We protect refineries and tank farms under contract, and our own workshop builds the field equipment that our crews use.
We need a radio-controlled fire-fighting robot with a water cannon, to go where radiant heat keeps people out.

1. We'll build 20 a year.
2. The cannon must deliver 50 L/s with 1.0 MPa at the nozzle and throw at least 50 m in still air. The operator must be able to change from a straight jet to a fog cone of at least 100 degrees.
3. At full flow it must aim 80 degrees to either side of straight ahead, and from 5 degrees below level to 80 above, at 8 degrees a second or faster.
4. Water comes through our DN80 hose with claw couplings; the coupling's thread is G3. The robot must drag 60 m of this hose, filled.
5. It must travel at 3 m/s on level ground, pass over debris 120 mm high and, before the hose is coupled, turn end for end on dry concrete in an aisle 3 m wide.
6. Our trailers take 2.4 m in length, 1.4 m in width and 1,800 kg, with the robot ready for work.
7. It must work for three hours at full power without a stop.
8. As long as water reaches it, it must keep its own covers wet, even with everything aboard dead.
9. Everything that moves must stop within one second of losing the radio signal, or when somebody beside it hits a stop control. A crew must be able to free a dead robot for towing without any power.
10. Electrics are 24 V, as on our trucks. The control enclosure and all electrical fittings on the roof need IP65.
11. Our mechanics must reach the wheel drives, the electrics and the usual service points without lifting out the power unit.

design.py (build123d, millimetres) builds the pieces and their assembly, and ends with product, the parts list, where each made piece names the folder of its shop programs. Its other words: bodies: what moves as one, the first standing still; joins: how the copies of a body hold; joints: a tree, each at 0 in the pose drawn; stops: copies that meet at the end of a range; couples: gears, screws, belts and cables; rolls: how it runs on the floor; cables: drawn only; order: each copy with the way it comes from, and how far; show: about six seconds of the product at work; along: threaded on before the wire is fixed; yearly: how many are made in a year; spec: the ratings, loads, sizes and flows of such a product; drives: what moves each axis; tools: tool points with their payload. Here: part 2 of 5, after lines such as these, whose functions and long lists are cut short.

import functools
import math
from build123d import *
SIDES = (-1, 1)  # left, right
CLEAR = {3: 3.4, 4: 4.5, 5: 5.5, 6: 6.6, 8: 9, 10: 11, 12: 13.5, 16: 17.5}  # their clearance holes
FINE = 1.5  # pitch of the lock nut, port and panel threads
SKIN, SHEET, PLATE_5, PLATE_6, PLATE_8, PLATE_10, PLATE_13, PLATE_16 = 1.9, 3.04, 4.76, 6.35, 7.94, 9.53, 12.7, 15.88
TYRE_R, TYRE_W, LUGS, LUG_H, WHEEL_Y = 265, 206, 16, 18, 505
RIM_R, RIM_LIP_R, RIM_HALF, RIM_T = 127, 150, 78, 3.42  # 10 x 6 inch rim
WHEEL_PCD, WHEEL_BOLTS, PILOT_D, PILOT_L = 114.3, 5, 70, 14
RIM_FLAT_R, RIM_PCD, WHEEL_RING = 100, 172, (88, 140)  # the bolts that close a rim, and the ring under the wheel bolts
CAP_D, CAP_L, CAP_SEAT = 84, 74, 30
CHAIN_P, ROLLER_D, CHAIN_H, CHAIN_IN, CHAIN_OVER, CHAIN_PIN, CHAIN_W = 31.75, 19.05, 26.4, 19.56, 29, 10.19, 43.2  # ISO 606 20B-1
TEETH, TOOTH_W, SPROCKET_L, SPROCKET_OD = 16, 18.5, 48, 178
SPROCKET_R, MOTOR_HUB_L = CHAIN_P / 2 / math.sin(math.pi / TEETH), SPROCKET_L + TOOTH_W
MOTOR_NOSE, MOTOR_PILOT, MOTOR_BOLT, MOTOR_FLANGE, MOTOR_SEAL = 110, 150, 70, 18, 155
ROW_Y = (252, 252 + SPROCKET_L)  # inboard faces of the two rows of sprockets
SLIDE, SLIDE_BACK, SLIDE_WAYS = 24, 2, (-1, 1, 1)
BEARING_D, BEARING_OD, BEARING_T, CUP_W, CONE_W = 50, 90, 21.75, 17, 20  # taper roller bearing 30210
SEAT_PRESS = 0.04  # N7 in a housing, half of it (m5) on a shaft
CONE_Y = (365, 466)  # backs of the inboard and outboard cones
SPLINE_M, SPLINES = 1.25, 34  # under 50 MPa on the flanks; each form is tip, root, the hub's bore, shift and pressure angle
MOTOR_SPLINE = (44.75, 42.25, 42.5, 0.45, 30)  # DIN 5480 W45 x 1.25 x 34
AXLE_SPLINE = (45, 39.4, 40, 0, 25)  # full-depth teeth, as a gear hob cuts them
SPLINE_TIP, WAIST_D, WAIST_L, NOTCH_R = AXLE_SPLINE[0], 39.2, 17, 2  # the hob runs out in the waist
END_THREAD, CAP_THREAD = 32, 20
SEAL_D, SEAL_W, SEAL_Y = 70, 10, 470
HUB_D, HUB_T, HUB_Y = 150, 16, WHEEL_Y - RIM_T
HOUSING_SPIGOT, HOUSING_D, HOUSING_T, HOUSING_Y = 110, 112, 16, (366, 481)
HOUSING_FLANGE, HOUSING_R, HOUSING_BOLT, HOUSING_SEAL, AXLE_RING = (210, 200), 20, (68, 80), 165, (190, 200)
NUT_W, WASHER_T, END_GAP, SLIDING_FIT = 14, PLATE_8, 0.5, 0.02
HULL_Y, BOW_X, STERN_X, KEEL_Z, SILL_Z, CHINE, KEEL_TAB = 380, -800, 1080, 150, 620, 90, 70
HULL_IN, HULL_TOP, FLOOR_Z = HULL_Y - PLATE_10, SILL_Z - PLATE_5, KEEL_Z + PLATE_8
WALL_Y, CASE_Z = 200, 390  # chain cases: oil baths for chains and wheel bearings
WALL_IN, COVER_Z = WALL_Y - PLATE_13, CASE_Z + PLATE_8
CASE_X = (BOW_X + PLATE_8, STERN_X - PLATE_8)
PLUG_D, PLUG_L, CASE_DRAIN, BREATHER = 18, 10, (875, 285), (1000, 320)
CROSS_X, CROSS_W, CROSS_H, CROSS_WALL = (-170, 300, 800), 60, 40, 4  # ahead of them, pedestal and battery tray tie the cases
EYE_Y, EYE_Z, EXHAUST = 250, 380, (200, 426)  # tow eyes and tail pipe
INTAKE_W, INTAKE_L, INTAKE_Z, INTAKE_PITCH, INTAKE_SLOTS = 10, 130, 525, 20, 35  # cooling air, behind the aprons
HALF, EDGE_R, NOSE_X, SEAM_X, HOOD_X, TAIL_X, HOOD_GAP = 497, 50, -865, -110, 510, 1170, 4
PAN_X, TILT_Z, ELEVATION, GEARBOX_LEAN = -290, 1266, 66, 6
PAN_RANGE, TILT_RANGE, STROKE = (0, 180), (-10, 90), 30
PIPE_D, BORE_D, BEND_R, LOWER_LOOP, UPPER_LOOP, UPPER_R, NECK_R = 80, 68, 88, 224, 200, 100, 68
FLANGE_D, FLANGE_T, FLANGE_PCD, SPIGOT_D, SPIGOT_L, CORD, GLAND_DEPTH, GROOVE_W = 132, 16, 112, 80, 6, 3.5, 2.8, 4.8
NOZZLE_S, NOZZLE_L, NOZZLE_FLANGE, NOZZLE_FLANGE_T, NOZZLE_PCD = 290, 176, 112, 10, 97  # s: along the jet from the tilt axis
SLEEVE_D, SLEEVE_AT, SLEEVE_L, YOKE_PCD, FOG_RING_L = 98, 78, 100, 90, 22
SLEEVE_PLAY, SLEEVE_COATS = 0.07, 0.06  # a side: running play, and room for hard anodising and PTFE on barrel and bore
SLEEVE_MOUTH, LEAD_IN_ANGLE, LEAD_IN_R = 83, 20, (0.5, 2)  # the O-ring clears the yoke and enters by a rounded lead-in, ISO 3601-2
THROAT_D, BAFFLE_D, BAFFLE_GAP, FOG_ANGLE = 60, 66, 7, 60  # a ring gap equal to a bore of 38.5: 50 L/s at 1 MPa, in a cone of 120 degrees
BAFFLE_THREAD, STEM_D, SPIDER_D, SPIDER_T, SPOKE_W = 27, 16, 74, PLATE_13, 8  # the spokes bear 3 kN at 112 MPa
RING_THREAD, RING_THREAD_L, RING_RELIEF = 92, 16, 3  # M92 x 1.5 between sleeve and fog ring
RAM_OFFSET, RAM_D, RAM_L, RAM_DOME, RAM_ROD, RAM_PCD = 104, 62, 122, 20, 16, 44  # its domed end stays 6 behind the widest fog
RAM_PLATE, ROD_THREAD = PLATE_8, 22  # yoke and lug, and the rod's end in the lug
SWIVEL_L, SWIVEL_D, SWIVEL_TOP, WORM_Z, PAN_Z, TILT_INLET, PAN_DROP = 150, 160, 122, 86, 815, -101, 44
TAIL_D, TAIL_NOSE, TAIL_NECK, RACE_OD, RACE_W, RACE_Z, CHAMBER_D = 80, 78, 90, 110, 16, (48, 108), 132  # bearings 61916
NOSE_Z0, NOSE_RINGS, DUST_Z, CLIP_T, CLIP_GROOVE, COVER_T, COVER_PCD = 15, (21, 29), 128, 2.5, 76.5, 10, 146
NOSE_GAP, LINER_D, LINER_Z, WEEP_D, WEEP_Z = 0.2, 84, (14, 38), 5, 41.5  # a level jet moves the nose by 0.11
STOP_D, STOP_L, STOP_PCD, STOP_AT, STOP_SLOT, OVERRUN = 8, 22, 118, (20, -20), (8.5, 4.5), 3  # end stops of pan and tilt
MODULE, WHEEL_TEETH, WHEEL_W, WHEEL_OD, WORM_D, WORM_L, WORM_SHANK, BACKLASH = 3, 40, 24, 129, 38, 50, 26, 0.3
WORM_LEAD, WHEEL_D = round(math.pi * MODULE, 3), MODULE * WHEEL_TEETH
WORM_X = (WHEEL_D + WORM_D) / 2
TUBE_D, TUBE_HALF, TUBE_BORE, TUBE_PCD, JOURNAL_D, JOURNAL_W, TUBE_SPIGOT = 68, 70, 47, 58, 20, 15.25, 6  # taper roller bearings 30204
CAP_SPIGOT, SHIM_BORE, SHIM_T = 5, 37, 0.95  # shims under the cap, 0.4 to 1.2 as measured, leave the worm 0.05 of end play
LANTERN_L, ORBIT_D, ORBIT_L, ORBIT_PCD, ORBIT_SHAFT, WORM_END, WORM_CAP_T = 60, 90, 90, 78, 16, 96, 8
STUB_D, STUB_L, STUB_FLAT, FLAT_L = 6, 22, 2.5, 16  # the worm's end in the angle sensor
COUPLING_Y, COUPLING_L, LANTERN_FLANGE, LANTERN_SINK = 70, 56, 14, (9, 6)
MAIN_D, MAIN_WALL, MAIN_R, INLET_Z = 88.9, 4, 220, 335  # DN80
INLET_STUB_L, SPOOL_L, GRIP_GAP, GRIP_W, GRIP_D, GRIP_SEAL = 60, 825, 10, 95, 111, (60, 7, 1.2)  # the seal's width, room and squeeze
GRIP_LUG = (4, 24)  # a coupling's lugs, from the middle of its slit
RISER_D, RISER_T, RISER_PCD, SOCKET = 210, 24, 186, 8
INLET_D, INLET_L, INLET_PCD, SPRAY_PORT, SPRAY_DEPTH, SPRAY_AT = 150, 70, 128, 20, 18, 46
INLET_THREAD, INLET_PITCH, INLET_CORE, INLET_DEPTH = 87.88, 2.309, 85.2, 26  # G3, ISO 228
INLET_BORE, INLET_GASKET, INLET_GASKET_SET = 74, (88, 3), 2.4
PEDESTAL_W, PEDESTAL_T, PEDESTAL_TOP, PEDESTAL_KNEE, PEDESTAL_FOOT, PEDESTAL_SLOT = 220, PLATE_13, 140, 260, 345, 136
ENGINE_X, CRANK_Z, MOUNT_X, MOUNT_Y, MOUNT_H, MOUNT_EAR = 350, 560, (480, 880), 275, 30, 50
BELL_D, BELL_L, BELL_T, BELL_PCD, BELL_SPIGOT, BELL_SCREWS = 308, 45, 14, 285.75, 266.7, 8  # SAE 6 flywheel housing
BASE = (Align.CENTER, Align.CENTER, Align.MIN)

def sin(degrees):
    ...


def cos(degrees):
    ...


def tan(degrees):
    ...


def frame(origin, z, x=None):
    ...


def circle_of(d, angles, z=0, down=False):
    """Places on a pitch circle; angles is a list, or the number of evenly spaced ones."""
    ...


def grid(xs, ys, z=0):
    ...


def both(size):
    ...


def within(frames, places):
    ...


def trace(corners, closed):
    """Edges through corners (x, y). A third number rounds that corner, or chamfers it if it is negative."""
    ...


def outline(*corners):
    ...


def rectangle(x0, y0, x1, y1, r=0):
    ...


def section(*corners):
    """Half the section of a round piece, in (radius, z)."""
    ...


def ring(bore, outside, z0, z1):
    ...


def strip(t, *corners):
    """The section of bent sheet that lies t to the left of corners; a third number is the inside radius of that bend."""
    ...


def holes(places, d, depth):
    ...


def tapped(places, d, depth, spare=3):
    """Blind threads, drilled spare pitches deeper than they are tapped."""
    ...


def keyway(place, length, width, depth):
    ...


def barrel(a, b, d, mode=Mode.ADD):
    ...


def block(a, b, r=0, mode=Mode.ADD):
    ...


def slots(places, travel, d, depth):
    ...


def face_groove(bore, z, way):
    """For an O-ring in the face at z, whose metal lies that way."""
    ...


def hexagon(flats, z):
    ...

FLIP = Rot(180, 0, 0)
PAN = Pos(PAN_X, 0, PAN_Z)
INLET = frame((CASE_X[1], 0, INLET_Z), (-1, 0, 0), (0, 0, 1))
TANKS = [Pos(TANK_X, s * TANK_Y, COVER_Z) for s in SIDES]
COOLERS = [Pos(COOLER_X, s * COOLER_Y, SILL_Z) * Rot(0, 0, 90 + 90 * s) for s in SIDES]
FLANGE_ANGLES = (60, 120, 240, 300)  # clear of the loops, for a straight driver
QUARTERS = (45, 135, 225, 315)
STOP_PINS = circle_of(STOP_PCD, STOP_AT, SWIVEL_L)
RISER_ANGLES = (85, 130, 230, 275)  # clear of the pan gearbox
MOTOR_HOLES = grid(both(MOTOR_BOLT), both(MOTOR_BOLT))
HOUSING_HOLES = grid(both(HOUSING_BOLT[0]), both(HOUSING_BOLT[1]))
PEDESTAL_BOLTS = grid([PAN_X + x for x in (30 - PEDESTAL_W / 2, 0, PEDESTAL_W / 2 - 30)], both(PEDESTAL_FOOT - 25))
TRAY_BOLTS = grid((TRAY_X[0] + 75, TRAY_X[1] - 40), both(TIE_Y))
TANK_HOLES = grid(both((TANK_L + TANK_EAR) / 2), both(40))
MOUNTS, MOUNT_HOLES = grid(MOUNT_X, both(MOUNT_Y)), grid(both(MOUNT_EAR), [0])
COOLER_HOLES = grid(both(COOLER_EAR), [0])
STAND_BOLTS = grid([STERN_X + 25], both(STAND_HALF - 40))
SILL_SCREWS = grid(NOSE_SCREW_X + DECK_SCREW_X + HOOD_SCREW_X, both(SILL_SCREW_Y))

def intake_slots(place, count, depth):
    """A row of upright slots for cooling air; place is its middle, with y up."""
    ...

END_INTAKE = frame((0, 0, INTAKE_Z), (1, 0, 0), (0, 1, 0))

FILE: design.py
def hull_end():
    """Section of bow and stern; the plate's outside lies on x = 0."""
    return Plane.XZ * strip(PLATE_8, (-CHINE - KEEL_TAB, KEEL_Z), (-CHINE, KEEL_Z, 12), (0, KEEL_Z + CHINE, 12), (0, HULL_TOP))


def make_bow_plate():
    with BuildPart() as bow:
        extrude(hull_end(), HULL_IN, both=True)
        intake_slots(END_INTAKE, INTAKE_SLOTS, PLATE_8)
    return bow.part


def make_stern_plate():
    with BuildPart() as stern:
        extrude(hull_end(), HULL_IN, both=True)
        inlet = frame((0, 0, INLET_Z), (1, 0, 0), (0, 0, 1))
        holes([inlet], 102, PLATE_8)
        holes(within([inlet], circle_of(INLET_PCD, QUARTERS)), CLEAR[10], PLATE_8)
        holes([frame((0, *EXHAUST), (1, 0, 0))], 50, PLATE_8)
        intake_slots(END_INTAKE, INTAKE_SLOTS, PLATE_8)
    return stern.part


def make_crossmember():
    with BuildPart() as tube:
        extrude(Plane.XZ * rectangle(-CROSS_W / 2, -CROSS_H / 2, CROSS_W / 2, CROSS_H / 2, 2 * CROSS_WALL), WALL_IN, both=True)
        w, h = CROSS_W / 2 - CROSS_WALL, CROSS_H / 2 - CROSS_WALL
        extrude(Plane.XZ * rectangle(-w, -h, w, h, CROSS_WALL), WALL_IN, both=True, mode=Mode.SUBTRACT)
        holes([Pos(0, 100, CROSS_H / 2)], 6, CROSS_WALL)  # vent for welding
    return tube.part


def make_tow_eye():
    with BuildPart() as eye:
        extrude(outline((0, -45), (66, -32, 28), (66, 32, 28), (0, 45)), PLATE_13 / 2, both=True)
        holes([Pos(30, 0, PLATE_13 / 2)], 28, PLATE_13)
    return eye.part


def make_fender():
    with BuildPart() as fender:
        block((NOSE_X + SKIN, SKIN - HALF, -PLATE_5), (TAIL_X - SKIN, HALF - SKIN, 0), EDGE_R - SKIN)
        block((CASE_X[0], -HULL_IN, -PLATE_5), (CASE_X[1], HULL_IN, 0), mode=Mode.SUBTRACT)
        holes(SILL_SCREWS, CLEAR[6] + 1, PLATE_5)
        holes(STAND_BOLTS + within([Pos(0, 0, -SILL_Z) * c for c in COOLERS], COOLER_HOLES), CLEAR[8], PLATE_5)
    return fender.part


def make_right_chain_cover():
    """Welded on all round; it closes the chain case and carries the power unit."""
    with BuildPart() as cover:
        block((CASE_X[0], WALL_IN - 5, -PLATE_8), (CASE_X[1], HULL_IN, 0))
        right = lambda places: [Pos(p.position.X, p.position.Y, 0) for p in places if p.position.Y > 0]
        holes(right(PEDESTAL_BOLTS + TRAY_BOLTS + within(MOUNTS, MOUNT_HOLES) + within(TANKS, TANK_HOLES)), 8, PLATE_8)
        holes([Pos(*BREATHER)], PLUG_D, PLATE_8)
    return cover.part


def make_left_chain_cover():
    with BuildPart() as cover:
        add(make_right_chain_cover())
        mirror(about=Plane.XZ, mode=Mode.REPLACE)
    return cover.part


# --- wheels, axles and chains; z runs outward from the robot's middle

def make_tyre():
    """Two like halves, their slanted lugs staggered by half a pitch."""
    side, crown = TYRE_W / 2, TYRE_R - LUG_H
    with BuildPart() as lug:
        revolve(section((190, 0), (TYRE_R, 0), (TYRE_R, 30, 200), (TYRE_R - 9, side + 2, 12), (190, side - 1)), Axis.Z)
        extrude(Plane.YZ.offset(212) * outline((-32, 2), (-4, 2), (26, 55), (34, side + 5), (2, side + 5), (-4, 58)), TYRE_R, mode=Mode.INTERSECT)
    with BuildPart() as half:
        revolve(section((RIM_R - 2, 0), (crown, 0), (crown - 5, side - 12, 24), (185, side + 1, 50), (RIM_LIP_R - 8, RIM_HALF - 2),
                        (RIM_R + 0.1, RIM_HALF - 8, 7), (RIM_R - 1.8, 42)), Axis.Z)
        with PolarLocations(0, LUGS, 180 / LUGS):
            add(lug.part)
    other = half.part.mirror(Plane.XY)
    with BuildPart() as tyre:
        add(other, rotation=(0, 0, 180 / LUGS))
        add(other.mirror(Plane.XY))
    return tyre.part


RIM_ANGLES = [360 * (k + 0.5) / WHEEL_BOLTS for k in range(WHEEL_BOLTS)]


def rim_dish():
    """The hollow side of a rim half, from its centre hole to its lip; a third number is a bend's inside radius."""
    r = RIM_R - RIM_T
    return [(PILOT_D / 2 + 0.2, RIM_T), (RIM_FLAT_R, RIM_T, 10), (r - 2.4, 38, 14), (r + 0.3, RIM_HALF - 5, 7), (RIM_LIP_R - 8, RIM_HALF + 1.6, 8),
            (RIM_LIP_R - 2, RIM_HALF + 10)]


def make_rim_half():
    with BuildPart() as rim:
        revolve(Plane.XZ * strip(RIM_T, *rim_dish()[::-1]), Axis.Z)
        holes(circle_of(WHEEL_PCD, WHEEL_BOLTS, RIM_T), CLEAR[12], RIM_T)
        holes(circle_of(RIM_PCD, RIM_ANGLES, RIM_T), CLEAR[8], RIM_T)
    return rim.part


def make_wheel_ring():
    """Spreads the wheel bolts' force over the rim and doubles the length that they stretch over; the clamped faces are bare."""
    with BuildPart() as spreader:
        revolve(ring(*WHEEL_RING, 0, PLATE_8), Axis.Z)
        holes(circle_of(WHEEL_PCD, WHEEL_BOLTS, PLATE_8), CLEAR[12], PLATE_8)
    return spreader.part


def make_hub_cap():
    r, seat = CAP_D / 2, PILOT_L - RIM_T
    with BuildPart() as cap:
        revolve(section((4.5, seat), (PILOT_D / 2 + 0.1, seat), (PILOT_D / 2 + 0.1, RIM_T + 1), (r, RIM_T + 1), (r, 20), (r - 5, CAP_L, 14),
                        (7.5, CAP_L), (7.5, CAP_SEAT), (4.5, CAP_SEAT)), Axis.Z)
    return cap.part


def spline_gaps(form, z, play=0.0):
    """The gaps between a splined shaft's involute teeth; with play, a hub's teeth."""
    (tip, root, bore, shift, angle), pitch = form, SPLINES * SPLINE_M
    involute, width = lambda a: math.tan(a) - a, SPLINE_M * (math.pi / 2 - 2 * shift * tan(angle)) - play
    half = lambda d: math.degrees(width / pitch - involute(math.radians(angle)) + involute(math.acos(pitch * cos(angle) / d)))
    low, high = bore if play else root, tip + 0.35
    a, b = [[Vector(d / 2 * cos(half(d)), s * d / 2 * sin(half(d)), z) for d in (low, (low + high) / 2, high)] for s in SIDES]
    gap = Face(Wire([Edge.make_three_point_arc(*a), Edge.make_line(a[2], b[2]), Edge.make_three_point_arc(*b[::-1]), Edge.make_line(b[0], a[0])]))
    return [Rot(0, 0, 360 * k / SPLINES) * gap for k in range(SPLINES)]


# the inboard cone slides, to be set by the nut; the outboard one is pressed on
AXLE_SEATS = (BEARING_D - SLIDING_FIT, BEARING_D + SEAT_PRESS / 2, SEAL_D)
AXLE_END, AXLE_SHOULDER, RELIEF_Y, RELIEF_V = ROW_Y[0] + END_GAP, ROW_Y[1] + SPROCKET_L, CONE_Y[0] + 1, 2
SPLINE_END = AXLE_SHOULDER - WAIST_L


def axle_blank(seats=AXLE_SEATS):
    r, tip, waist = BEARING_D / 2, SPLINE_TIP / 2, WAIST_D / 2
    easy, tight, land = [d / 2 for d in seats]
    return section((0, AXLE_END), (tip, AXLE_END, -1), (tip, SPLINE_END), (waist, SPLINE_END + tip - waist, NOTCH_R),
                   (waist, AXLE_SHOULDER, NOTCH_R), (r, AXLE_SHOULDER, -1),
                   (r, RELIEF_Y - RELIEF_V), (r - RELIEF_V, RELIEF_Y, NOTCH_R), (easy, RELIEF_Y + RELIEF_V + easy - r),
                   (easy, CONE_Y[1] - 32), (tight, CONE_Y[1] - 30), (tight, CONE_Y[1], 1), (land, CONE_Y[1], -1.5),
                   (land, HUB_Y - HUB_T, 3), (HUB_D / 2, HUB_Y - HUB_T, -1), (HUB_D / 2, HUB_Y, -1),
                   (PILOT_D / 2, HUB_Y), (PILOT_D / 2, HUB_Y + PILOT_L, -1), (0, HUB_Y + PILOT_L))


def make_stub_axle():
    """From quenched and tempered bar."""
    with BuildPart() as axle:
        revolve(axle_blank(), Axis.Z)
        extrude(spline_gaps(AXLE_SPLINE, AXLE_END), AXLE_SHOULDER - NOTCH_R - AXLE_END, dir=(0, 0, 1), mode=Mode.SUBTRACT)
        holes(circle_of(WHEEL_PCD, WHEEL_BOLTS, HUB_Y), 12, HUB_T)
        tapped([Pos(0, 0, AXLE_END) * FLIP], 16, END_THREAD)
        tapped([Pos(0, 0, HUB_Y + PILOT_L)], 8, CAP_THREAD)
    return axle.part


HOUSING_SWING = 2 * (math.hypot(HOUSING_FLANGE[0] / 2 - HOUSING_R, HOUSING_FLANGE[1] / 2 - HOUSING_R) + HOUSING_R + 1)


def housing_blank():
    """As it is turned, with a flange that takes in the corners."""
    (z0, z1), back, r = HOUSING_Y, HULL_Y + HOUSING_T, (BEARING_OD - SEAT_PRESS) / 2
    cups = (CONE_Y[0] + BEARING_T, CONE_Y[1] - BEARING_T)
    return section((r, z0, -1), (HOUSING_SPIGOT / 2, z0, -1), (HOUSING_SPIGOT / 2, HULL_Y), (HOUSING_SWING / 2, HULL_Y), (HOUSING_SWING / 2, back),
                   (HOUSING_D / 2 + 4, back, 3), (HOUSING_D / 2, z1, -1), (r, z1, -1), (r, cups[1]), (r - 6, cups[1]), (r - 6, cups[0]), (r, cups[0]))


def make_axle_housing():
    """Open to the chain case, whose oil reaches both bearings; its bolts stand outside the wheel flange."""
    w, h = HOUSING_FLANGE[0] / 2, HOUSING_FLANGE[1] / 2
    with BuildPart() as housing:
        revolve(housing_blank(), Axis.Z)
        block((-w, -h, HOUSING_Y[0]), (w, h, HOUSING_Y[1]), HOUSING_R, Mode.INTERSECT)
        slots(within([Pos(0, 0, HULL_Y + HOUSING_T)], HOUSING_HOLES), SLIDE, CLEAR[16], HOUSING_T)
        face_groove(HOUSING_SEAL, HULL_Y, 1)
    return housing.part


def make_bearing_cup():
    with BuildPart() as cup:
        revolve(section((36.8, 0), (BEARING_OD / 2, 0, 1.5), (BEARING_OD / 2, CUP_W), (41.7, CUP_W)), Axis.Z)
    return cup.part


def make_bearing_cone():
    """With its rollers and cage drawn as one ring."""
    low = BEARING_T - CONE_W
    with BuildPart() as cone:
        revolve(section((BEARING_D / 2, low), (30, low), (30, 3), (37.6, 3), (41.6, CUP_W), (35, CUP_W + 2), (35, BEARING_T),
                        (BEARING_D / 2, BEARING_T, 1.5)), Axis.Z)
    return cone.part


def make_axle_seal():
    r, out = SEAL_D / 2, BEARING_OD / 2
    with BuildPart() as seal:
        revolve(section((r + 2.2, 0), (out, 0, -0.7), (out, SEAL_W, -0.7), (out - 2.6, SEAL_W), (out - 2.6, 2.8), (r + 3, 2.8), (r + 3, SEAL_W - 0.5),
                        (r + 2.3, SEAL_W - 0.5), (r, 7.2), (r + 2, 2.8)), Axis.Z)
    return seal.part


def make_lock_nut():
    with BuildPart() as nut:
        revolve(section((BEARING_D / 2, 0), (35, 0), (35, NUT_W - 3), (31, NUT_W), (BEARING_D / 2, NUT_W)), Axis.Z)
        with PolarLocations(35, 4):
            Box(5, 6, NUT_W, align=BASE, mode=Mode.SUBTRACT)
    return nut.part


def make_key(length, width, height):
    with BuildPart() as key:
        with BuildSketch():
            SlotOverall(length, width)
        extrude(amount=height)
    return key.part


def keyed_bore(d, width, top, z0, z1):
    barrel((0, 0, z0), (0, 0, z1), d, Mode.SUBTRACT)
    block((0, -width / 2, z0), (top, width / 2, z1), mode=Mode.SUBTRACT)


def make_sprocket(rows):
    tip, seat = SPROCKET_OD / 2, ROLLER_D / 2 + 0.15
    length, form = ((SPROCKET_L, AXLE_SPLINE), (MOTOR_HUB_L, MOTOR_SPLINE))[rows - 1]
    with BuildPart() as sprocket:
        revolve(ring(form[0] + 0.25, 100, 0, length), Axis.Z)
        for z in (0, SPROCKET_L)[:rows]:
            revolve(section((40, z), (tip - 14, z), (tip, z + 3.5), (tip, z + TOOTH_W - 3.5), (tip - 14, z + TOOTH_W), (40, z + TOOTH_W)), Axis.Z)
        flank = 20
        gap = outline((SPROCKET_R - seat, -seat * tan(45 - flank / 2), seat), (tip + 1, -seat / cos(flank) - (tip + 1 - SPROCKET_R) * tan(flank)),
                      (tip + 1, seat / cos(flank) + (tip + 1 - SPROCKET_R) * tan(flank)), (SPROCKET_R - seat, seat * tan(45 - flank / 2), seat))
        extrude([Rot(0, 0, 360 * k / TEETH) * gap for k in range(TEETH)], length, mode=Mode.SUBTRACT)
        extrude(spline_gaps(form, 0, 0.06), length - 3, dir=(0, 0, 1))
    return sprocket.part


def make_axle_spacer():
    """Takes the place of a second sprocket on the front and rear axles."""
    bore = SPLINE_TIP / 2 + 0.1
    with BuildPart() as spacer:
        revolve(section((bore, 0, -0.5), (34, 0, -1), (34, SPROCKET_L, -1), (bore, SPROCKET_L)), Axis.Z)
    return spacer.part


def make_end_washer():
    with BuildPart() as washer:
        revolve(ring(CLEAR[16], 64, 0, WASHER_T), Axis.Z)
    return washer.part


def make_chain(pitches):
    """A closed chain round two like sprockets, the first on the origin and the second along x."""
    half = [Vector(k * CHAIN_P, SPROCKET_R) for k in range(pitches)]
    half += [Vector(pitches * CHAIN_P + SPROCKET_R * sin(360 * k / TEETH), SPROCKET_R * cos(360 * k / TEETH)) for k in range(TEETH // 2)]
    pins = half + [Vector(pitches * CHAIN_P - p.X, -p.Y) for p in half]
    links = [Location((p + q) / 2, (0, 0, math.degrees(math.atan2(q.Y - p.Y, q.X - p.X)))) for p, q in zip(pins, pins[1:] + pins[:1])]
    with BuildPart() as chain:
        for z0, z1, places in ((CHAIN_IN / 2, CHAIN_OVER / 2, links[::2]), (CHAIN_OVER / 2 + 0.2, CHAIN_OVER / 2 + 3.7, links[1::2])):
            with BuildSketch(Plane.XY.offset(z0), Plane.XY.offset(-z1)):
                with Locations(*places):
                    SlotCenterToCenter(CHAIN_P, CHAIN_H)
            extrude(amount=z1 - z0)
        with Locations(*pins):
            Cylinder(ROLLER_D / 2, CHAIN_IN)
            Cylinder(CHAIN_PIN / 2, CHAIN_W)
    return chain.part


DRIVE_PORTS, DRIVE_PORT_Y, BRAKE_PORT_Y, DRAIN_PORT_Y, PORT_TOP = both(28), 95, 140, 63, 60
MOTOR_END = ROW_Y[0] + MOTOR_HUB_L


def make_drive_motor():
    """Drawn for the left side; on the right it is turned about the upright, so that its ports stay on top.

    Its flange lies inside the chain case and its body passes the pilot hole, so it comes out sideways.
    """
    with BuildPart() as motor:
        block((-87, -87, WALL_Y), (87, 87, WALL_Y + MOTOR_FLANGE), 17)
        revolve(section((0, 12), (62, 12, 6), (62, 60), (74, 60), (74, WALL_IN), (MOTOR_PILOT / 2, WALL_IN + 1), (MOTOR_PILOT / 2, WALL_Y),
                        (MOTOR_NOSE / 2, WALL_Y), (MOTOR_NOSE / 2, 236, -3), (0, 236)), Axis.Z)
        holes([Pos(0, 0, 236)], 55.2, 46)
        block((-75, 50, 50), (75, 75, 155), mode=Mode.SUBTRACT)
        for x in DRIVE_PORTS:
            barrel((x, 45, DRIVE_PORT_Y), (x, PORT_TOP, DRIVE_PORT_Y), 28)
        for z in (BRAKE_PORT_Y, DRAIN_PORT_Y):
            barrel((0, 45, z), (0, PORT_TOP, z), 16)
        face_groove(MOTOR_SEAL, WALL_Y, 1)
        holes(within([Pos(0, 0, WALL_Y + MOTOR_FLANGE)], MOTOR_HOLES), CLEAR[12], MOTOR_FLANGE)
    return motor.part


def make_drive_shaft():
    end, tip = MOTOR_END - END_GAP, MOTOR_SPLINE[0] / 2
    with BuildPart() as shaft:
        revolve(section((0, 190.1), (27.5, 190.1), (27.5, ROW_Y[0]), (tip, ROW_Y[0]), (tip, end, -1), (0, end)), Axis.Z)
        extrude(spline_gaps(MOTOR_SPLINE, ROW_Y[0]), MOTOR_HUB_L, dir=(0, 0, 1), mode=Mode.SUBTRACT)
        tapped([Pos(0, 0, end)], 16, END_THREAD)
    return shaft.part


# --- monitor

SEAL_SEAT = SPIGOT_L + GLAND_DEPTH  # a spigot's end presses an O-ring onto the floor of its recess
CLIP_Z = RACE_Z[0] - CLIP_T
COVER_TOP = SWIVEL_TOP + COVER_T
RACE_TOP, RACE_SEAT = RACE_Z[1] + RACE_W, (RACE_OD + SLIDING_FIT) / 2  # the inner rings are pressed on, the outer ones slide
JOURNAL_Y = TUBE_HALF - TUBE_SPIGOT - JOURNAL_W
TAIL_KEY, WORM_KEY = (40, 10, 6, 3), (20, 5, 5, 3)  # length, width, height, depth in the shaft

WHEEL_KEYWAY, COUPLING_KEYWAY = [d / 2 + key[2] - key[3] + 0.3 for d, key in ((TAIL_D, TAIL_KEY), (ORBIT_SHAFT, WORM_KEY))]


def groove(r, z, gap=0.0):
    """Corners of an O-ring groove in a shaft of radius r, which has this gap to its bore."""
    floor = r + gap - GLAND_DEPTH
    return [(r, z - GROOVE_W / 2), (floor, z - GROOVE_W / 2), (floor, z + GROOVE_W / 2), (r, z + GROOVE_W / 2)]


def make_swivel_blank(drop):
    """The outside of the gearbox as it is cast, parted on the worm's axis."""
    r = SWIVEL_D / 2
    with BuildPart() as blank:
        revolve(section((0, -drop), (FLANGE_D / 2 - 1, -drop), (FLANGE_D / 2 + 0.5 + drop * tan(1.2), 46, 8), (r - 0.5, 58, 6), (r + 0.5, WORM_Z),
                        (r - 0.5, SWIVEL_TOP), (0, SWIVEL_TOP)), Axis.Z)
        barrel((WORM_X, -TUBE_HALF, WORM_Z), (WORM_X, TUBE_HALF, WORM_Z), TUBE_D)
    return blank.part


def swivel_bore(drop):
    seat, floor = RACE_Z[0] + RACE_W + 1, WORM_Z - WHEEL_W / 2 - 5
    inlet = [(0, 0), (SPIGOT_D / 2 + 1, 0), (SPIGOT_D / 2, 1), (SPIGOT_D / 2, SEAL_SEAT), (BORE_D / 2, SEAL_SEAT), (BORE_D / 2, LINER_Z[0]),
             (LINER_D / 2, LINER_Z[0]), (LINER_D / 2, LINER_Z[1] - 0.5), (LINER_D / 2 + 0.5, LINER_Z[1]), (51, LINER_Z[1]), (51, RACE_Z[0]),
             (RACE_SEAT, RACE_Z[0]), (RACE_SEAT, seat), (RACE_SEAT + 1, seat + 2)]
    return section(*[(r, z - drop) for r, z in inlet], (RACE_SEAT + 1, floor), (CHAMBER_D / 2, floor), (CHAMBER_D / 2, SWIVEL_TOP - 1),
                   (CHAMBER_D / 2 + 1, SWIVEL_TOP), (0, SWIVEL_TOP))


NIPPLE = frame((-SWIVEL_D / 2 - 0.5, 0, WORM_Z), (-1, 0, 0))


def make_swivel_housing(drop=0):
    """Water that passes the seals runs out of a weep hole, short of the bearings."""
    worm = frame((WORM_X, 0, WORM_Z), (0, 1, 0), (1, 0, 0))
    with BuildPart() as housing:
        add(make_swivel_blank(drop))
        revolve(swivel_bore(drop), Axis.Z, mode=Mode.SUBTRACT)
        holes([worm * Pos(0, 0, TUBE_HALF)], TUBE_BORE, 2 * TUBE_HALF)
        tapped(circle_of(FLANGE_PCD, [a - GEARBOX_LEAN for a in FLANGE_ANGLES], -drop, True), 8, 22)
        tapped(circle_of(COVER_PCD, QUARTERS, SWIVEL_TOP), 6, 18)
        tapped(within([worm], circle_of(TUBE_PCD, 4, TUBE_HALF) + circle_of(TUBE_PCD, 4, -TUBE_HALF, True)), 5, 14)
        holes([NIPPLE * Pos(0, 0, 1)], 6, 17)
        holes([frame((-SWIVEL_D / 2, 0, WEEP_Z - drop), (-1, 0, 0))], WEEP_D, 32)
    return housing.part


def make_pan_housing():
    return make_swivel_housing(PAN_DROP)


def make_seal_liner():
    """Hard anodised; the O-rings run on it."""
    r, out, length = TAIL_NOSE / 2, LINER_D / 2 - 0.03, LINER_Z[1] - LINER_Z[0]
    with BuildPart() as liner:
        revolve(section((r, 0), (out, 0, -0.5), (out, length), (r + 1.2, length), (r, length - 3)), Axis.Z)
    return liner.part


def make_grease_nipple():
    with BuildPart() as nipple:
        extrude(hexagon(7, 0), 3)
        revolve(section((0, -5.5), (3, -5.5), (3, 3), (2.2, 5), (3.25, 8.5, 1), (1.5, 10.5), (0, 10.5)), Axis.Z)
    return nipple.part


STOP_ARCS = [(pin + a - OVERRUN - GEARBOX_LEAN, b - a + 2 * OVERRUN) for pin, (a, b) in ((STOP_AT[0], PAN_RANGE), (STOP_AT[1] - 90, TILT_RANGE))]


def make_swivel_cover():
    lip = TAIL_NECK / 2 + 0.1
    with BuildPart() as cover:
        revolve(section((RACE_SEAT, RACE_Z[1], -1), (CHAMBER_D / 2 - 0.04, RACE_Z[1], -1), (CHAMBER_D / 2 - 0.04, SWIVEL_TOP),
                        (SWIVEL_D / 2, SWIVEL_TOP), (SWIVEL_D / 2, COVER_TOP, -1),
                        (lip, COVER_TOP, -1), (lip, RACE_TOP + 0.5), (51, RACE_TOP + 0.5), (51, RACE_TOP), (RACE_SEAT, RACE_TOP)), Axis.Z)
        holes(circle_of(COVER_PCD, QUARTERS, COVER_TOP), CLEAR[6], COVER_T)
        with BuildSketch(Plane.XY.offset(COVER_TOP)):  # greased slots for the stop pins
            for a, arc in STOP_ARCS:
                SlotArc(Edge.make_circle(STOP_PCD / 2, Plane.XY, a, a + arc), STOP_SLOT[0])
        extrude(amount=-STOP_SLOT[1], mode=Mode.SUBTRACT)
    return cover.part


TAIL_FIT, WHEEL_PLAY = TAIL_D + SEAT_PRESS / 2, 0.12  # the bearing seat is ground to m5; the worm wheel slides over it


def make_swivel_tail(drop=0, pin=STOP_PINS[1]):
    r, nose, back = TAIL_FIT / 2, TAIL_NOSE / 2 - NOSE_GAP, SWIVEL_L - FLANGE_T
    inlet = [(BORE_D / 2, NOSE_Z0), (nose - 1, NOSE_Z0), (nose, NOSE_Z0 + 1), *groove(nose, NOSE_RINGS[0], NOSE_GAP),
             *groove(nose, NOSE_RINGS[1], NOSE_GAP), (nose, LINER_Z[1] + 0.5), (r, LINER_Z[1] + 2), (r, CLIP_Z - 0.15),
             (CLIP_GROOVE / 2, CLIP_Z - 0.15), (CLIP_GROOVE / 2, RACE_Z[0]), (r, RACE_Z[0])]
    with BuildPart() as tail:
        revolve(section(*[(x, z - drop) for x, z in inlet], (r, RACE_TOP), (TAIL_NECK / 2, RACE_TOP), *groove(TAIL_NECK / 2, DUST_Z),
                        (TAIL_NECK / 2, back), (FLANGE_D / 2, back, -1), (FLANGE_D / 2, SWIVEL_L, -1), (SPIGOT_D / 2, SWIVEL_L, -1),
                        (SPIGOT_D / 2, SWIVEL_L - SEAL_SEAT), (BORE_D / 2, SWIVEL_L - SEAL_SEAT)), Axis.Z)
        keyway(frame((r, 0, WORM_Z), (1, 0, 0), (0, 0, 1)), *TAIL_KEY[:2], TAIL_KEY[3] + SEAT_PRESS / 4)
        holes(circle_of(FLANGE_PCD, FLANGE_ANGLES, SWIVEL_L), 8, FLANGE_T)
        holes([pin], STOP_D - SEAT_PRESS / 2, FLANGE_T)
    return tail.part


def make_pan_tail():
    return make_swivel_tail(PAN_DROP, STOP_PINS[0])


def make_pan_spacer():
    bore = (TAIL_FIT + WHEEL_PLAY) / 2
    with BuildPart() as spacer:
        revolve(section((bore, 0, -0.5), (45, 0, -0.5), (45, PAN_DROP, -0.5), (bore, PAN_DROP, -0.5)), Axis.Z)
    return spacer.part


JOURNAL_FIT = JOURNAL_D + 0.01  # k5
WORM_ROOT, WORM_TIP = WORM_D / 2 - 1.2 * MODULE, WORM_D / 2 + MODULE
WORM_FLOOR = round(WORM_LEAD / 2 - 2.4 * MODULE * tan(20), 1)  # width of the groove's floor


def wheel_flank(r, z, side):
    """The point that the worm's thread leaves standing at radius r, z from the wheel's middle, as the two roll together."""
    reach, angles = WORM_TIP + 0.2 * MODULE, []
    near, far = max(WORM_X - r, 10), math.sqrt(reach ** 2 - z ** 2)
    for u in (near + (far - near) * k / 40 for k in range(41)):
        half = WORM_LEAD / 4 + (WORM_D / 2 - math.hypot(u, z)) * tan(20) + BACKLASH / 2
        rack, y = WORM_LEAD * math.atan2(z, u) / math.tau + side * half, math.sqrt(max(0, r ** 2 - (WORM_X - u) ** 2))
        angles += [math.atan2(s * y, WORM_X - u) + (rack - s * y) / (WHEEL_D / 2) for s in SIDES]
    angle = side * max(side * a for a in angles)
    return Vector(r * math.cos(angle), r * math.sin(angle), z)


def wheel_gap(z):
    root, top = WORM_X - math.sqrt((WORM_TIP + 0.2 * MODULE) ** 2 - z ** 2), WHEEL_OD / 2 + 0.3
    a, b = [[wheel_flank(root + (top - root) * k / 5, z, s) for k in range(6)] for s in SIDES]
    return Face(Wire([Edge.make_spline(a), Edge.make_line(a[-1], b[-1]), Edge.make_spline(b[::-1]), Edge.make_line(b[0], a[0])]))


def make_worm_wheel():
    """Throated: its teeth wrap the worm and bear on it along lines."""
    hub, half, out, bore = RACE_Z[1] - WORM_Z, WHEEL_W / 2, WHEEL_OD / 2, (TAIL_FIT + WHEEL_PLAY) / 2
    with BuildPart() as gap:
        loft([wheel_gap(k * (half + 0.2) / 2) for k in range(-2, 3)])
    with BuildPart() as wheel:
        revolve(section((bore, -hub, -0.5), (45, -hub), (45, -half), (out, -half), (out, half), (45, half), (45, hub), (bore, hub, -0.5)), Axis.Z)
        Torus(WORM_X, WORM_D / 2 - MODULE, mode=Mode.SUBTRACT)
        with PolarLocations(0, WHEEL_TEETH):
            add(gap.part, mode=Mode.SUBTRACT)
        keyed_bore(TAIL_D, TAIL_KEY[1], WHEEL_KEYWAY, -hub, hub)
    return wheel.part


JOURNAL_END = JOURNAL_Y + JOURNAL_W + 1
STUB_END = JOURNAL_END + STUB_L


def worm_blank():
    j, shank, stub = JOURNAL_FIT / 2, WORM_SHANK / 2, STUB_D / 2
    return section((0, -STUB_END), (stub, -STUB_END, -0.5), (stub, -JOURNAL_END), (j, -JOURNAL_END, -0.5), (j, -JOURNAL_Y), (shank, -JOURNAL_Y),
                   (shank, -WORM_L / 2), (WORM_TIP, -WORM_L / 2, -2), (WORM_TIP, WORM_L / 2, -2), (shank, WORM_L / 2),
                   (shank, JOURNAL_Y), (j, JOURNAL_Y), (j, COUPLING_Y), (ORBIT_SHAFT / 2 - 0.01, COUPLING_Y),
                   (ORBIT_SHAFT / 2 - 0.01, WORM_END, -0.5), (0, WORM_END))


def make_worm():
    wide = WORM_FLOOR / 2 + (WORM_TIP + 0.2 - WORM_ROOT) * tan(20)
    with BuildPart() as turn:
        sweep(section((WORM_ROOT, -WORM_FLOOR / 2), (WORM_TIP + 0.2, -wide), (WORM_TIP + 0.2, wide), (WORM_ROOT, WORM_FLOOR / 2)),
              Edge.make_helix(WORM_LEAD, WORM_LEAD, WORM_D / 2), is_frenet=True)
    with BuildPart() as worm:
        revolve(worm_blank(), Axis.Z)
        for k in range(-3, 3):
            add(turn.part.moved(Pos(0, 0, k * WORM_LEAD)), mode=Mode.SUBTRACT)
        keyway(frame((ORBIT_SHAFT / 2, 0, (COUPLING_Y + WORM_END) / 2), (1, 0, 0), (0, 0, 1)), *WORM_KEY[:2], WORM_KEY[3])
        block((STUB_FLAT, -STUB_D, -STUB_END), (STUB_D, STUB_D, FLAT_L - STUB_END), mode=Mode.SUBTRACT)
    return worm.part


def make_worm_cup():
    with BuildPart() as cup:
        revolve(section((18.2, 0), (TUBE_BORE / 2, 0, 1), (TUBE_BORE / 2, 12), (21, 12)), Axis.Z)
    return cup.part


def make_worm_cone():
    """With its rollers and cage drawn as one ring."""
    with BuildPart() as cone:
        revolve(section((JOURNAL_D / 2, JOURNAL_W - 14), (13, JOURNAL_W - 14), (13, 2.2), (18.6, 2.2), (20.8, 11.6), (15, 13), (15, JOURNAL_W),
                        (JOURNAL_D / 2, JOURNAL_W, 1)), Axis.Z)
    return cone.part


def make_worm_coupling():
    with BuildPart() as coupling:
        revolve(section((ORBIT_SHAFT / 2, 0, -0.5), (14, 0, -0.5), (14, COUPLING_L, -0.5), (ORBIT_SHAFT / 2, COUPLING_L, -0.5)), Axis.Z)
        keyed_bore(ORBIT_SHAFT, WORM_KEY[1], COUPLING_KEYWAY, 0, COUPLING_L)
    return coupling.part


def make_motor_lantern():
    r, spigot = TUBE_D / 2, TUBE_BORE / 2 - 0.02
    with BuildPart() as lantern:
        revolve(section((15, -TUBE_SPIGOT), (spigot, -TUBE_SPIGOT, -0.5), (spigot, 0), (r, 0), (r, LANTERN_L - LANTERN_FLANGE, 1.5),
                        (ORBIT_D / 2, LANTERN_L - LANTERN_FLANGE, -1), (ORBIT_D / 2, LANTERN_L, -1), (15, LANTERN_L, -0.5)), Axis.Z)
        holes(circle_of(TUBE_PCD, 4, LANTERN_L), CLEAR[5], LANTERN_L)
        holes(circle_of(TUBE_PCD, 4, LANTERN_L), *LANTERN_SINK)
        holes(circle_of(ORBIT_PCD, QUARTERS, LANTERN_L), 6, LANTERN_FLANGE)
    return lantern.part


def make_worm_cap():
    spigot = TUBE_BORE / 2 - 0.02
    with BuildPart() as cap:
        revolve(section((14, -CAP_SPIGOT), (spigot, -CAP_SPIGOT, -0.5), (spigot, 0), (TUBE_D / 2, 0), (TUBE_D / 2, WORM_CAP_T, -1), (8, WORM_CAP_T),
                        (8, -3), (14, -3)), Axis.Z)
        holes(circle_of(TUBE_PCD, 4, WORM_CAP_T), CLEAR[5], WORM_CAP_T)
    return cap.part


ORBIT_PORTS = (22, 50)


def make_monitor_motor():
    with BuildPart() as motor:
        revolve(section((8.05, -3), (14.95, -3), (14.95, 0), (ORBIT_D / 2, 0, -1), (ORBIT_D / 2, 64), (ORBIT_D / 2 + 4, 64),
                        (ORBIT_D / 2 + 4, ORBIT_L, 5), (26, ORBIT_L), (22, ORBIT_L + 8, 5), (0, ORBIT_L + 8), (0, 30), (8.05, 30)), Axis.Z)
        for z in ORBIT_PORTS:
            barrel((-30, 0, z), (-ORBIT_D / 2 - 12, 0, z), 20)
        holes(circle_of(ORBIT_PCD, QUARTERS, ORBIT_L), CLEAR[6], ORBIT_L)
    return motor.part


def make_monitor_motor_shaft():
    with BuildPart() as shaft:
        revolve(section((0, -32), (ORBIT_SHAFT / 2, -32, -0.5), (ORBIT_SHAFT / 2, 29.9), (0, 29.9)), Axis.Z)
        keyway(frame((ORBIT_SHAFT / 2, 0, -18), (1, 0, 0), (0, 0, 1)), *WORM_KEY[:2], WORM_KEY[3])
    return shaft.part


def make_angle_sensor():
    with BuildPart() as sensor:
        revolve(section((4, -8), (8, -8), (8, 0), (17, 0), (17, 30, 3), (5, 30), (5, 38), (0, 38), (0, 11.1), (5.1, 11.1), (5.1, -6.1),
                        (4, -6.1)), Axis.Z)
    return sensor.part


def make_sensor_rotor():
    """Carries the magnet; the flat on the worm's end drives it."""
    with BuildPart() as rotor:
        revolve(ring(STUB_D + 0.04, 10, -STUB_END - 2, FLAT_L - STUB_END - 1), Axis.Z)
        block((STUB_FLAT + 0.02, -2, -STUB_END - 2), (STUB_D / 2 + 1, 2, FLAT_L - STUB_END - 1))
    return rotor.part


def make_ring(bore, outside, width):
    with BuildPart() as part:
        revolve(ring(bore, outside, 0, width), Axis.Z)
    return part.part


def make_race(edge, split):
    """One ring of a swivel bearing, from the diameter at its edge to the one between the rings; the balls are drawn as a rib of the inner ring."""
    r, w = split / 2, 3.5 + 0.05 * (edge > split)
    with BuildPart() as race:
        revolve(section((edge / 2, 0), (r, 0), (r, RACE_W / 2 - w), (r + 3, RACE_W / 2 - w), (r + 3, RACE_W / 2 + w), (r, RACE_W / 2 + w),
                        (r, RACE_W), (edge / 2, RACE_W)), Axis.Z)
    return race.part


def make_o_ring(bore):
    with BuildPart() as part:
        Torus((bore + CORD) / 2, CORD / 2)
    return part.part


def make_circlip():
    with BuildPart() as clip:
        revolve(ring(CLIP_GROOVE, 90, 0, CLIP_T), Axis.Z)
        block((0, -3, 0), (50, 3, CLIP_T), mode=Mode.SUBTRACT)
    return clip.part


LOWER_RISE = TILT_Z - PAN_Z - SWIVEL_L
LOWER_PATH = [(0, 0), (0, LOWER_RISE - 2 * BEND_R, BEND_R), (-LOWER_LOOP, LOWER_RISE - 2 * BEND_R, BEND_R), (-LOWER_LOOP, LOWER_RISE, BEND_R),
              (TILT_INLET, LOWER_RISE)]
UPPER_PATH = [(TILT_INLET + SWIVEL_L, 0), (UPPER_LOOP, 0, UPPER_R), (UPPER_LOOP, 2 * UPPER_R, UPPER_R), (0, 2 * UPPER_R, NECK_R), (0, NOZZLE_S)]
# each end of a bend: its face, with z pointing out of the pipe, the flange's diameter and its thickness
LOWER_ENDS = [(frame((0, 0, 0), (0, 0, -1), (1, 0, 0)), FLANGE_D, FLANGE_T),
              (frame((TILT_INLET, 0, LOWER_RISE), (1, 0, 0), (0, 0, 1)), FLANGE_D, FLANGE_T)]
UPPER_ENDS = [(frame((TILT_INLET + SWIVEL_L, 0, 0), (-1, 0, 0), (0, 0, 1)), FLANGE_D, FLANGE_T), (Pos(0, 0, NOZZLE_S), NOZZLE_FLANGE, 10)]
BACK_D, BACK_W = 97, 6  # the flat under the screw heads


def make_pipe(path, d):
    line = Plane.XZ * trace(path, False)
    with BuildPart() as pipe:
        with BuildSketch(Plane(line @ 0, z_dir=line % 0, x_dir=(0, 1, 0))):
            Circle(d / 2)
        sweep(path=line)
    return pipe.part


def bend_flange(d, t):
    """Its back as it is cast; the slope is the pattern's draft."""
    hub, low = PIPE_D / 2 + 5, -t - 8 - (d - PIPE_D) / 2 * tan(8)
    return section((0, 0), (d / 2, 0), (d / 2, -t - 2.5, 2), (hub, -t - 2.5 - (d / 2 - hub) * tan(8), 3), (PIPE_D / 2 - 1, low), (0, low))


def drawn_out(path, ends, more):
    first, last = [(place * Pos(0, 0, more)).position for place, _, _ in ends]
    return [(first.X, first.Z), *path[1:-1], (last.X, last.Z)]


def make_bend(path, ends):
    with BuildPart() as bend:
        add(make_pipe(drawn_out(path, ends, -2), PIPE_D))
        for place, d, t in ends:
            axis = Axis(place.position, place.z_axis.direction)
            revolve(place * bend_flange(d, t), axis)
            revolve(place * section((0, 0), (SPIGOT_D / 2 - 0.05, 0), (SPIGOT_D / 2 - 0.05, SPIGOT_L, -0.5), (0, SPIGOT_L)), axis)
            if d == FLANGE_D:
                revolve(place * ring(BACK_D, d + 2, -t - BACK_W, -t), axis, mode=Mode.SUBTRACT)
                holes(within([place], circle_of(FLANGE_PCD, FLANGE_ANGLES)), CLEAR[8], t)
            else:
                holes(within([place], circle_of(NOZZLE_PCD, QUARTERS)), 6, t + 5)
        add(make_pipe(drawn_out(path, ends, 2 * SPIGOT_L), BORE_D), mode=Mode.SUBTRACT)
    return bend.part


def make_lower_bend():
    return make_bend(LOWER_PATH, LOWER_ENDS)


def make_upper_bend():
    return make_bend(UPPER_PATH, UPPER_ENDS)


SPIDER_Z, SLEEVE_RING_Z = SEAL_SEAT + 6, NOZZLE_L - 34


def make_nozzle_body():
    r = PIPE_D / 2 - SLEEVE_PLAY - SLEEVE_COATS
    with BuildPart() as body:
        revolve(section((SPIGOT_D / 2, 0, -1), (NOZZLE_FLANGE / 2, 0, -1), (NOZZLE_FLANGE / 2, NOZZLE_FLANGE_T, -1), (r + 3, NOZZLE_FLANGE_T),
                        (r + 3, SPIDER_Z + SPIDER_T + 6, -1), (r, SPIDER_Z + SPIDER_T + 6), *groove(r, SLEEVE_RING_Z, SLEEVE_PLAY), (r, NOZZLE_L, -2),
                        (THROAT_D / 2 + 4, NOZZLE_L), (THROAT_D / 2, NOZZLE_L - 4 / tan(FOG_ANGLE)), (THROAT_D / 2, NOZZLE_L - 80),
                        (BORE_D / 2, SPIDER_Z + 30), (BORE_D / 2, SPIDER_Z + SPIDER_T),
                        (SPIDER_D / 2, SPIDER_Z + SPIDER_T), (SPIDER_D / 2, SEAL_SEAT), (SPIGOT_D / 2, SEAL_SEAT)), Axis.Z)
        holes(circle_of(NOZZLE_PCD, QUARTERS, NOZZLE_FLANGE_T), CLEAR[6], NOZZLE_FLANGE_T)
    return body.part


def make_spider():
    """Three spokes that carry the baffle's stem."""
    with BuildPart() as spider:
        with BuildSketch():
            Circle(SPIDER_D / 2 - 0.15)
            with BuildSketch(mode=Mode.SUBTRACT) as windows:
                Circle(BORE_D / 2 - 3)
                Circle(12, mode=Mode.SUBTRACT)
                with PolarLocations(BORE_D / 4, 3):
                    Rectangle(BORE_D / 2, SPOKE_W, mode=Mode.SUBTRACT)
                fillet(windows.vertices(), 5)
            Circle(5.15, mode=Mode.SUBTRACT)
        extrude(amount=SPIDER_T)
    return spider.part


def make_baffle():
    foot, head = SPIDER_Z + SPIDER_T, NOZZLE_L + BAFFLE_GAP
    with BuildPart() as baffle:
        revolve(section((0, foot - BAFFLE_THREAD), (5, foot - BAFFLE_THREAD, -1), (5, foot - 3), (3.9, foot - 3), (3.9, foot), (STEM_D / 2, foot),
                        (STEM_D / 2, head - (BAFFLE_D - STEM_D) / 2 / tan(FOG_ANGLE), 20), (BAFFLE_D / 2, head), (BAFFLE_D / 2, head + 6, -1),
                        (0, head + 6)), Axis.Z)
    return baffle.part


def make_sleeve():
    r, out, thread, shoulder = PIPE_D / 2, SLEEVE_D / 2, RING_THREAD / 2, SLEEVE_L - RING_THREAD_L
    mouth, lead = SLEEVE_MOUTH / 2, (SLEEVE_MOUTH - PIPE_D) / 2 / tan(LEAD_IN_ANGLE)
    with BuildPart() as sleeve:
        revolve(section((mouth, 0, LEAD_IN_R[0]), (out, 0, -1), (out, shoulder), (thread - 1.2, shoulder), (thread - 1.2, shoulder + RING_RELIEF),
                        (thread, shoulder + RING_RELIEF), (thread, SLEEVE_L, -1), (r, SLEEVE_L), (r, lead, LEAD_IN_R[1])), Axis.Z)
        tapped(circle_of(YOKE_PCD, QUARTERS, down=True), 4, 12)
    return sleeve.part


def make_fog_ring():
    """Its flared mouth sets the widest cone of fog."""
    out, thread, bore, seat = SLEEVE_D / 2 + 2, RING_THREAD / 2, PIPE_D / 2 + 0.2, RING_THREAD_L + 0.2
    with BuildPart() as fog:
        revolve(section((thread, 0), (out, 0, -1), (out, FOG_RING_L, 2), (bore + (FOG_RING_L - seat - 1) * tan(FOG_ANGLE), FOG_RING_L),
                        (bore, seat + 1), (bore, seat), (thread + 0.3, seat), (thread + 0.3, seat - RING_RELIEF), (thread, seat - RING_RELIEF)),
                Axis.Z)
    return fog.part


def ear(d, ear_d):
    """A ring's outline drawn out to an ear on the ram's axis."""
    lean = math.degrees(math.asin((d - ear_d) / 2 / RAM_OFFSET))
    a, b = Vector(d / 2 * sin(lean), d / 2 * cos(lean)), Vector(RAM_OFFSET + ear_d / 2 * sin(lean), ear_d / 2 * cos(lean))
    c, e = Vector(b.X, -b.Y), Vector(a.X, -a.Y)
    return Face(Wire([Edge.make_three_point_arc(a, (-d / 2, 0), e), Edge.make_line(e, c),
                      Edge.make_three_point_arc(c, (RAM_OFFSET + ear_d / 2, 0), b), Edge.make_line(b, a)]))


def make_sleeve_yoke():
    with BuildPart() as yoke:
        extrude(ear(SLEEVE_D + 6, RAM_D), RAM_PLATE, dir=(0, 0, 1))
        holes([Pos(0, 0, RAM_PLATE)], SLEEVE_MOUTH, RAM_PLATE)
        holes(circle_of(YOKE_PCD, QUARTERS, RAM_PLATE), CLEAR[4], RAM_PLATE)
        holes([Pos(RAM_OFFSET, 0, RAM_PLATE)], RAM_ROD + 4, RAM_PLATE)
        holes(within([Pos(RAM_OFFSET, 0, RAM_PLATE)], circle_of(RAM_PCD, QUARTERS)), CLEAR[6], RAM_PLATE)
    return yoke.part


def make_ram_lug():
    with BuildPart() as lug:
        extrude(ear(NOZZLE_FLANGE + 4, 36), RAM_PLATE, dir=(0, 0, 1))
        holes([Pos(0, 0, RAM_PLATE)], PIPE_D + 6.5, RAM_PLATE)
        holes(circle_of(NOZZLE_PCD, QUARTERS, RAM_PLATE), CLEAR[6], RAM_PLATE)
        holes([Pos(RAM_OFFSET, 0, RAM_PLATE)], CLEAR[10], RAM_PLATE)
    return lug.part


RAM_PORTS, RAM_PORT_Y = (24, 44), 52
RAM_MOUTHS = ((0, -RAM_PORT_Y, RAM_PORTS[0] - 15), (-15, -RAM_PORT_Y, RAM_PORTS[1]))


def make_ram():
    with BuildPart() as ram:
        revolve(section((RAM_ROD / 2 + 0.05, 0), (RAM_D / 2, 0, -1), (RAM_D / 2, 48), (RAM_D / 2 - 2, 50), (RAM_D / 2 - 2, RAM_L - 30),
                        (RAM_D / 2, RAM_L - 28), (RAM_D / 2, RAM_L, RAM_DOME), (0, RAM_L), (0, 70), (RAM_ROD / 2 + 0.05, 70)), Axis.Z)
        for z, mouth in zip(RAM_PORTS, RAM_MOUTHS):
            barrel((0, -20, z), (0, -RAM_PORT_Y - 9, z), 18)
            barrel((0, -RAM_PORT_Y, z), mouth, 13)
        holes(circle_of(RAM_PCD, QUARTERS, down=True), 6, 14)
    return ram.part


def make_ram_rod():
    lug = NOZZLE_FLANGE_T + RAM_PLATE
    with BuildPart() as rod:
        revolve(section((0, lug - ROD_THREAD), (5, lug - ROD_THREAD, -1), (5, lug), (RAM_ROD / 2, lug),
                        (RAM_ROD / 2, SLEEVE_AT + 69.9), (0, SLEEVE_AT + 69.9)), Axis.Z)
    return rod.part


# --- waterway in the hull

RISER = PAN * Pos(0, 0, -PAN_DROP)
PEDESTAL_Z = PAN_Z - PAN_DROP - RISER_T
# The spool floats in two grip couplings, which are tightened after both flanges are bolted. Their gaps take up 10 lengthwise
INLET_STUB = INLET * Pos(0, 0, INLET_L - SOCKET)
SPOOL = INLET_STUB * Pos(0, 0, INLET_STUB_L + GRIP_GAP)
GRIPS = [SPOOL * Pos(0, 0, z) * Rot(0, 0, -90) for z in (SPOOL_L + GRIP_GAP / 2, -GRIP_GAP / 2)]
MAIN_PATH = [(SPOOL.position.X - SPOOL_L - GRIP_GAP, INLET_Z), (PAN_X, INLET_Z, MAIN_R), (PAN_X, PEDESTAL_Z + SOCKET)]


def make_main_pipe():
    with BuildPart() as pipe:
        add(make_pipe(MAIN_PATH, MAIN_D))
        add(make_pipe(MAIN_PATH, MAIN_D - 2 * MAIN_WALL), mode=Mode.SUBTRACT)
    return pipe.part


def make_spool_pipe():
    return make_ring(MAIN_D - 2 * MAIN_WALL, MAIN_D, SPOOL_L)


def make_inlet_stub():
    return make_ring(MAIN_D - 2 * MAIN_WALL, MAIN_D, INLET_STUB_L)


GRIP_SCREWS = [frame((GRIP_D / 2 + 8, GRIP_LUG[1], z), (0, 1, 0)) for z in both(GRIP_SEAL[0] / 3)]
GRIP_THREADS = [p * Pos(0, 0, -sum(GRIP_LUG)) for p in GRIP_SCREWS]


def make_pipe_coupling():
    """Casing with a toothed grip ring at each end; two screws across its slit draw it shut."""
    r, out, end, seal, room, (near, far) = MAIN_D / 2, GRIP_D / 2, GRIP_W / 2, GRIP_SEAL[0] / 2, GRIP_SEAL[1], GRIP_LUG
    with BuildPart() as coupling:
        revolve(section((r, -end), (r + 4, -end), (out, -seal - 4), (out, seal + 4), (r + 4, end), (r, end)), Axis.Z)
        block((r, -far, -seal), (out + 17, far, seal), 4)
        barrel((0, 0, -seal), (0, 0, seal), MAIN_D + 2 * room, Mode.SUBTRACT)
        block((0, -near, -end), (GRIP_D, near, end), mode=Mode.SUBTRACT)
        holes(GRIP_SCREWS, CLEAR[8], far)
        holes(GRIP_THREADS, 8, far)
    return coupling.part


def make_coupling_sleeve():
    width, room, squeeze = GRIP_SEAL
    with BuildPart() as sleeve:
        revolve(ring(MAIN_D - 2 * squeeze, MAIN_D + 2 * room, -width / 2, width / 2), Axis.Z)
    return sleeve.part


def make_riser_flange():
    r, spigot = MAIN_D / 2 + 0.15, SPIGOT_D / 2 - 0.05
    with BuildPart() as flange:
        revolve(section((r, 0, -0.5), (RISER_D / 2, 0, -1), (RISER_D / 2, RISER_T, -1), (spigot, RISER_T), (spigot, RISER_T + SPIGOT_L, -0.5),
                        (BORE_D / 2, RISER_T + SPIGOT_L), (BORE_D / 2, RISER_T - 2), (MAIN_D / 2 - MAIN_WALL, SOCKET), (r, SOCKET)), Axis.Z)
        holes(circle_of(RISER_PCD, RISER_ANGLES, RISER_T), CLEAR[10], RISER_T)
        holes(circle_of(FLANGE_PCD, FLANGE_ANGLES, RISER_T), CLEAR[8], RISER_T)
    return flange.part


INLET_RELIEF = 89  # behind the thread; it also holds the flat gasket that the coupling's end presses


def make_inlet_flange():
    r, seat = MAIN_D / 2 + 0.15, INLET_DEPTH + INLET_GASKET_SET
    with BuildPart() as flange:
        revolve(section((INLET_THREAD / 2, 0, -1), (INLET_D / 2, 0, -1), (INLET_D / 2, INLET_L, -1), (r, INLET_L, -0.5), (r, INLET_L - SOCKET),
                        (INLET_BORE / 2, INLET_L - SOCKET), (INLET_BORE / 2, seat), (INLET_RELIEF / 2, seat), (INLET_RELIEF / 2, INLET_DEPTH - 4),
                        (INLET_THREAD / 2, INLET_DEPTH - 4)), Axis.Z)
        tapped(circle_of(INLET_PCD, QUARTERS, down=True), 10, 20)
        port = [frame((INLET_D / 2, 0, SPRAY_AT), (1, 0, 0))]
        holes(port, SPRAY_PORT, SPRAY_DEPTH)
        holes(port, SPRAY_PORT - FINE, INLET_D / 2)
    return flange.part


def make_inlet_coupling():
    """DN80 claw coupling; its male thread is G3, with a flat end 5 wide inside the thread's root."""
    with BuildPart() as coupling:
        revolve(section((INLET_BORE / 2, INLET_DEPTH), (INLET_THREAD / 2, INLET_DEPTH, -1.7), (INLET_THREAD / 2, 0), (50, 0), (50, -70), (56, -74),
                        (56, -110), (66, -114), (66, -150, 4), (52, -150), (52, -130), (INLET_BORE / 2, -130)), Axis.Z)
        with Locations((0, 0, -132)):
            with PolarLocations(68, 6):
                Box(10, 16, 30)
    return coupling.part


def make_hose_coupling():
    """The supply hose's half, with its tail."""
    with BuildPart() as coupling:
        revolve(section((36, -130), (51.8, -130), (51.8, -152), (64, -152), (64, -180, 4), (44, -186), (44, -240), (36, -240)), Axis.Z)
    return coupling.part


def make_spray_valve():
    with BuildPart() as valve:
        revolve(section((6, -14), (SPRAY_PORT / 2, -14), (SPRAY_PORT / 2, 0), (17, 0), (17, 60), (9, 60), (9, 80), (6, 80)), Axis.Z)
        barrel((0, 12, 34), (0, 26, 34), 20)
        barrel((0, 26, 34), (0, 40, 34), 32)
    return valve.part


def make_pedestal():
    height = PEDESTAL_Z - COVER_Z
    half = [(PEDESTAL_FOOT, 0), (PEDESTAL_KNEE - PEDESTAL_T, 0, 22), (PEDESTAL_TOP - PEDESTAL_T, height - PEDESTAL_T, 22)]
    with BuildPart() as pedestal:
        extrude(Plane.YZ * strip(PEDESTAL_T, *[(-p[0], *p[1:]) for p in half], *half[::-1]), PEDESTAL_W / 2, both=True)
        r = PEDESTAL_SLOT / 2
        extrude(Pos(0, 0, height) * outline((PEDESTAL_W, -r), (PEDESTAL_W, r), (-r, r, r), (-r, -r, r)), -PEDESTAL_T, mode=Mode.SUBTRACT)
        holes(circle_of(RISER_PCD, RISER_ANGLES, height), 10, PEDESTAL_T)
        holes(within([Pos(-PAN_X, 0, PEDESTAL_T)], PEDESTAL_BOLTS), CLEAR[8], PEDESTAL_T)
    return pedestal.part


# --- power unit

FOOT_Z, FOOT_T = COVER_Z + MOUNT_H - CRANK_Z, 12
SILENCER_AT, CLEANER_AT, COOLANT = (330, 200, 270), (460, 0, 375), ((550, -95, 325), (310, -170, 88))
SILENCER_HOLES, CLEANER_HOLES = grid(both(40), [0]), grid([0], both(95))
THROTTLE_AT, THROTTLE_HOLES, THROTTLE_DOG = frame((330, 215, 90), (0, 1, 0), (-1, 0, 0)), grid(both(36), both(24)), (16, 10)
GLOW_RELAY = (262, -180, 152)
BELL_ANGLES = [360 * (k + 0.5) / BELL_SCREWS for k in range(BELL_SCREWS)]
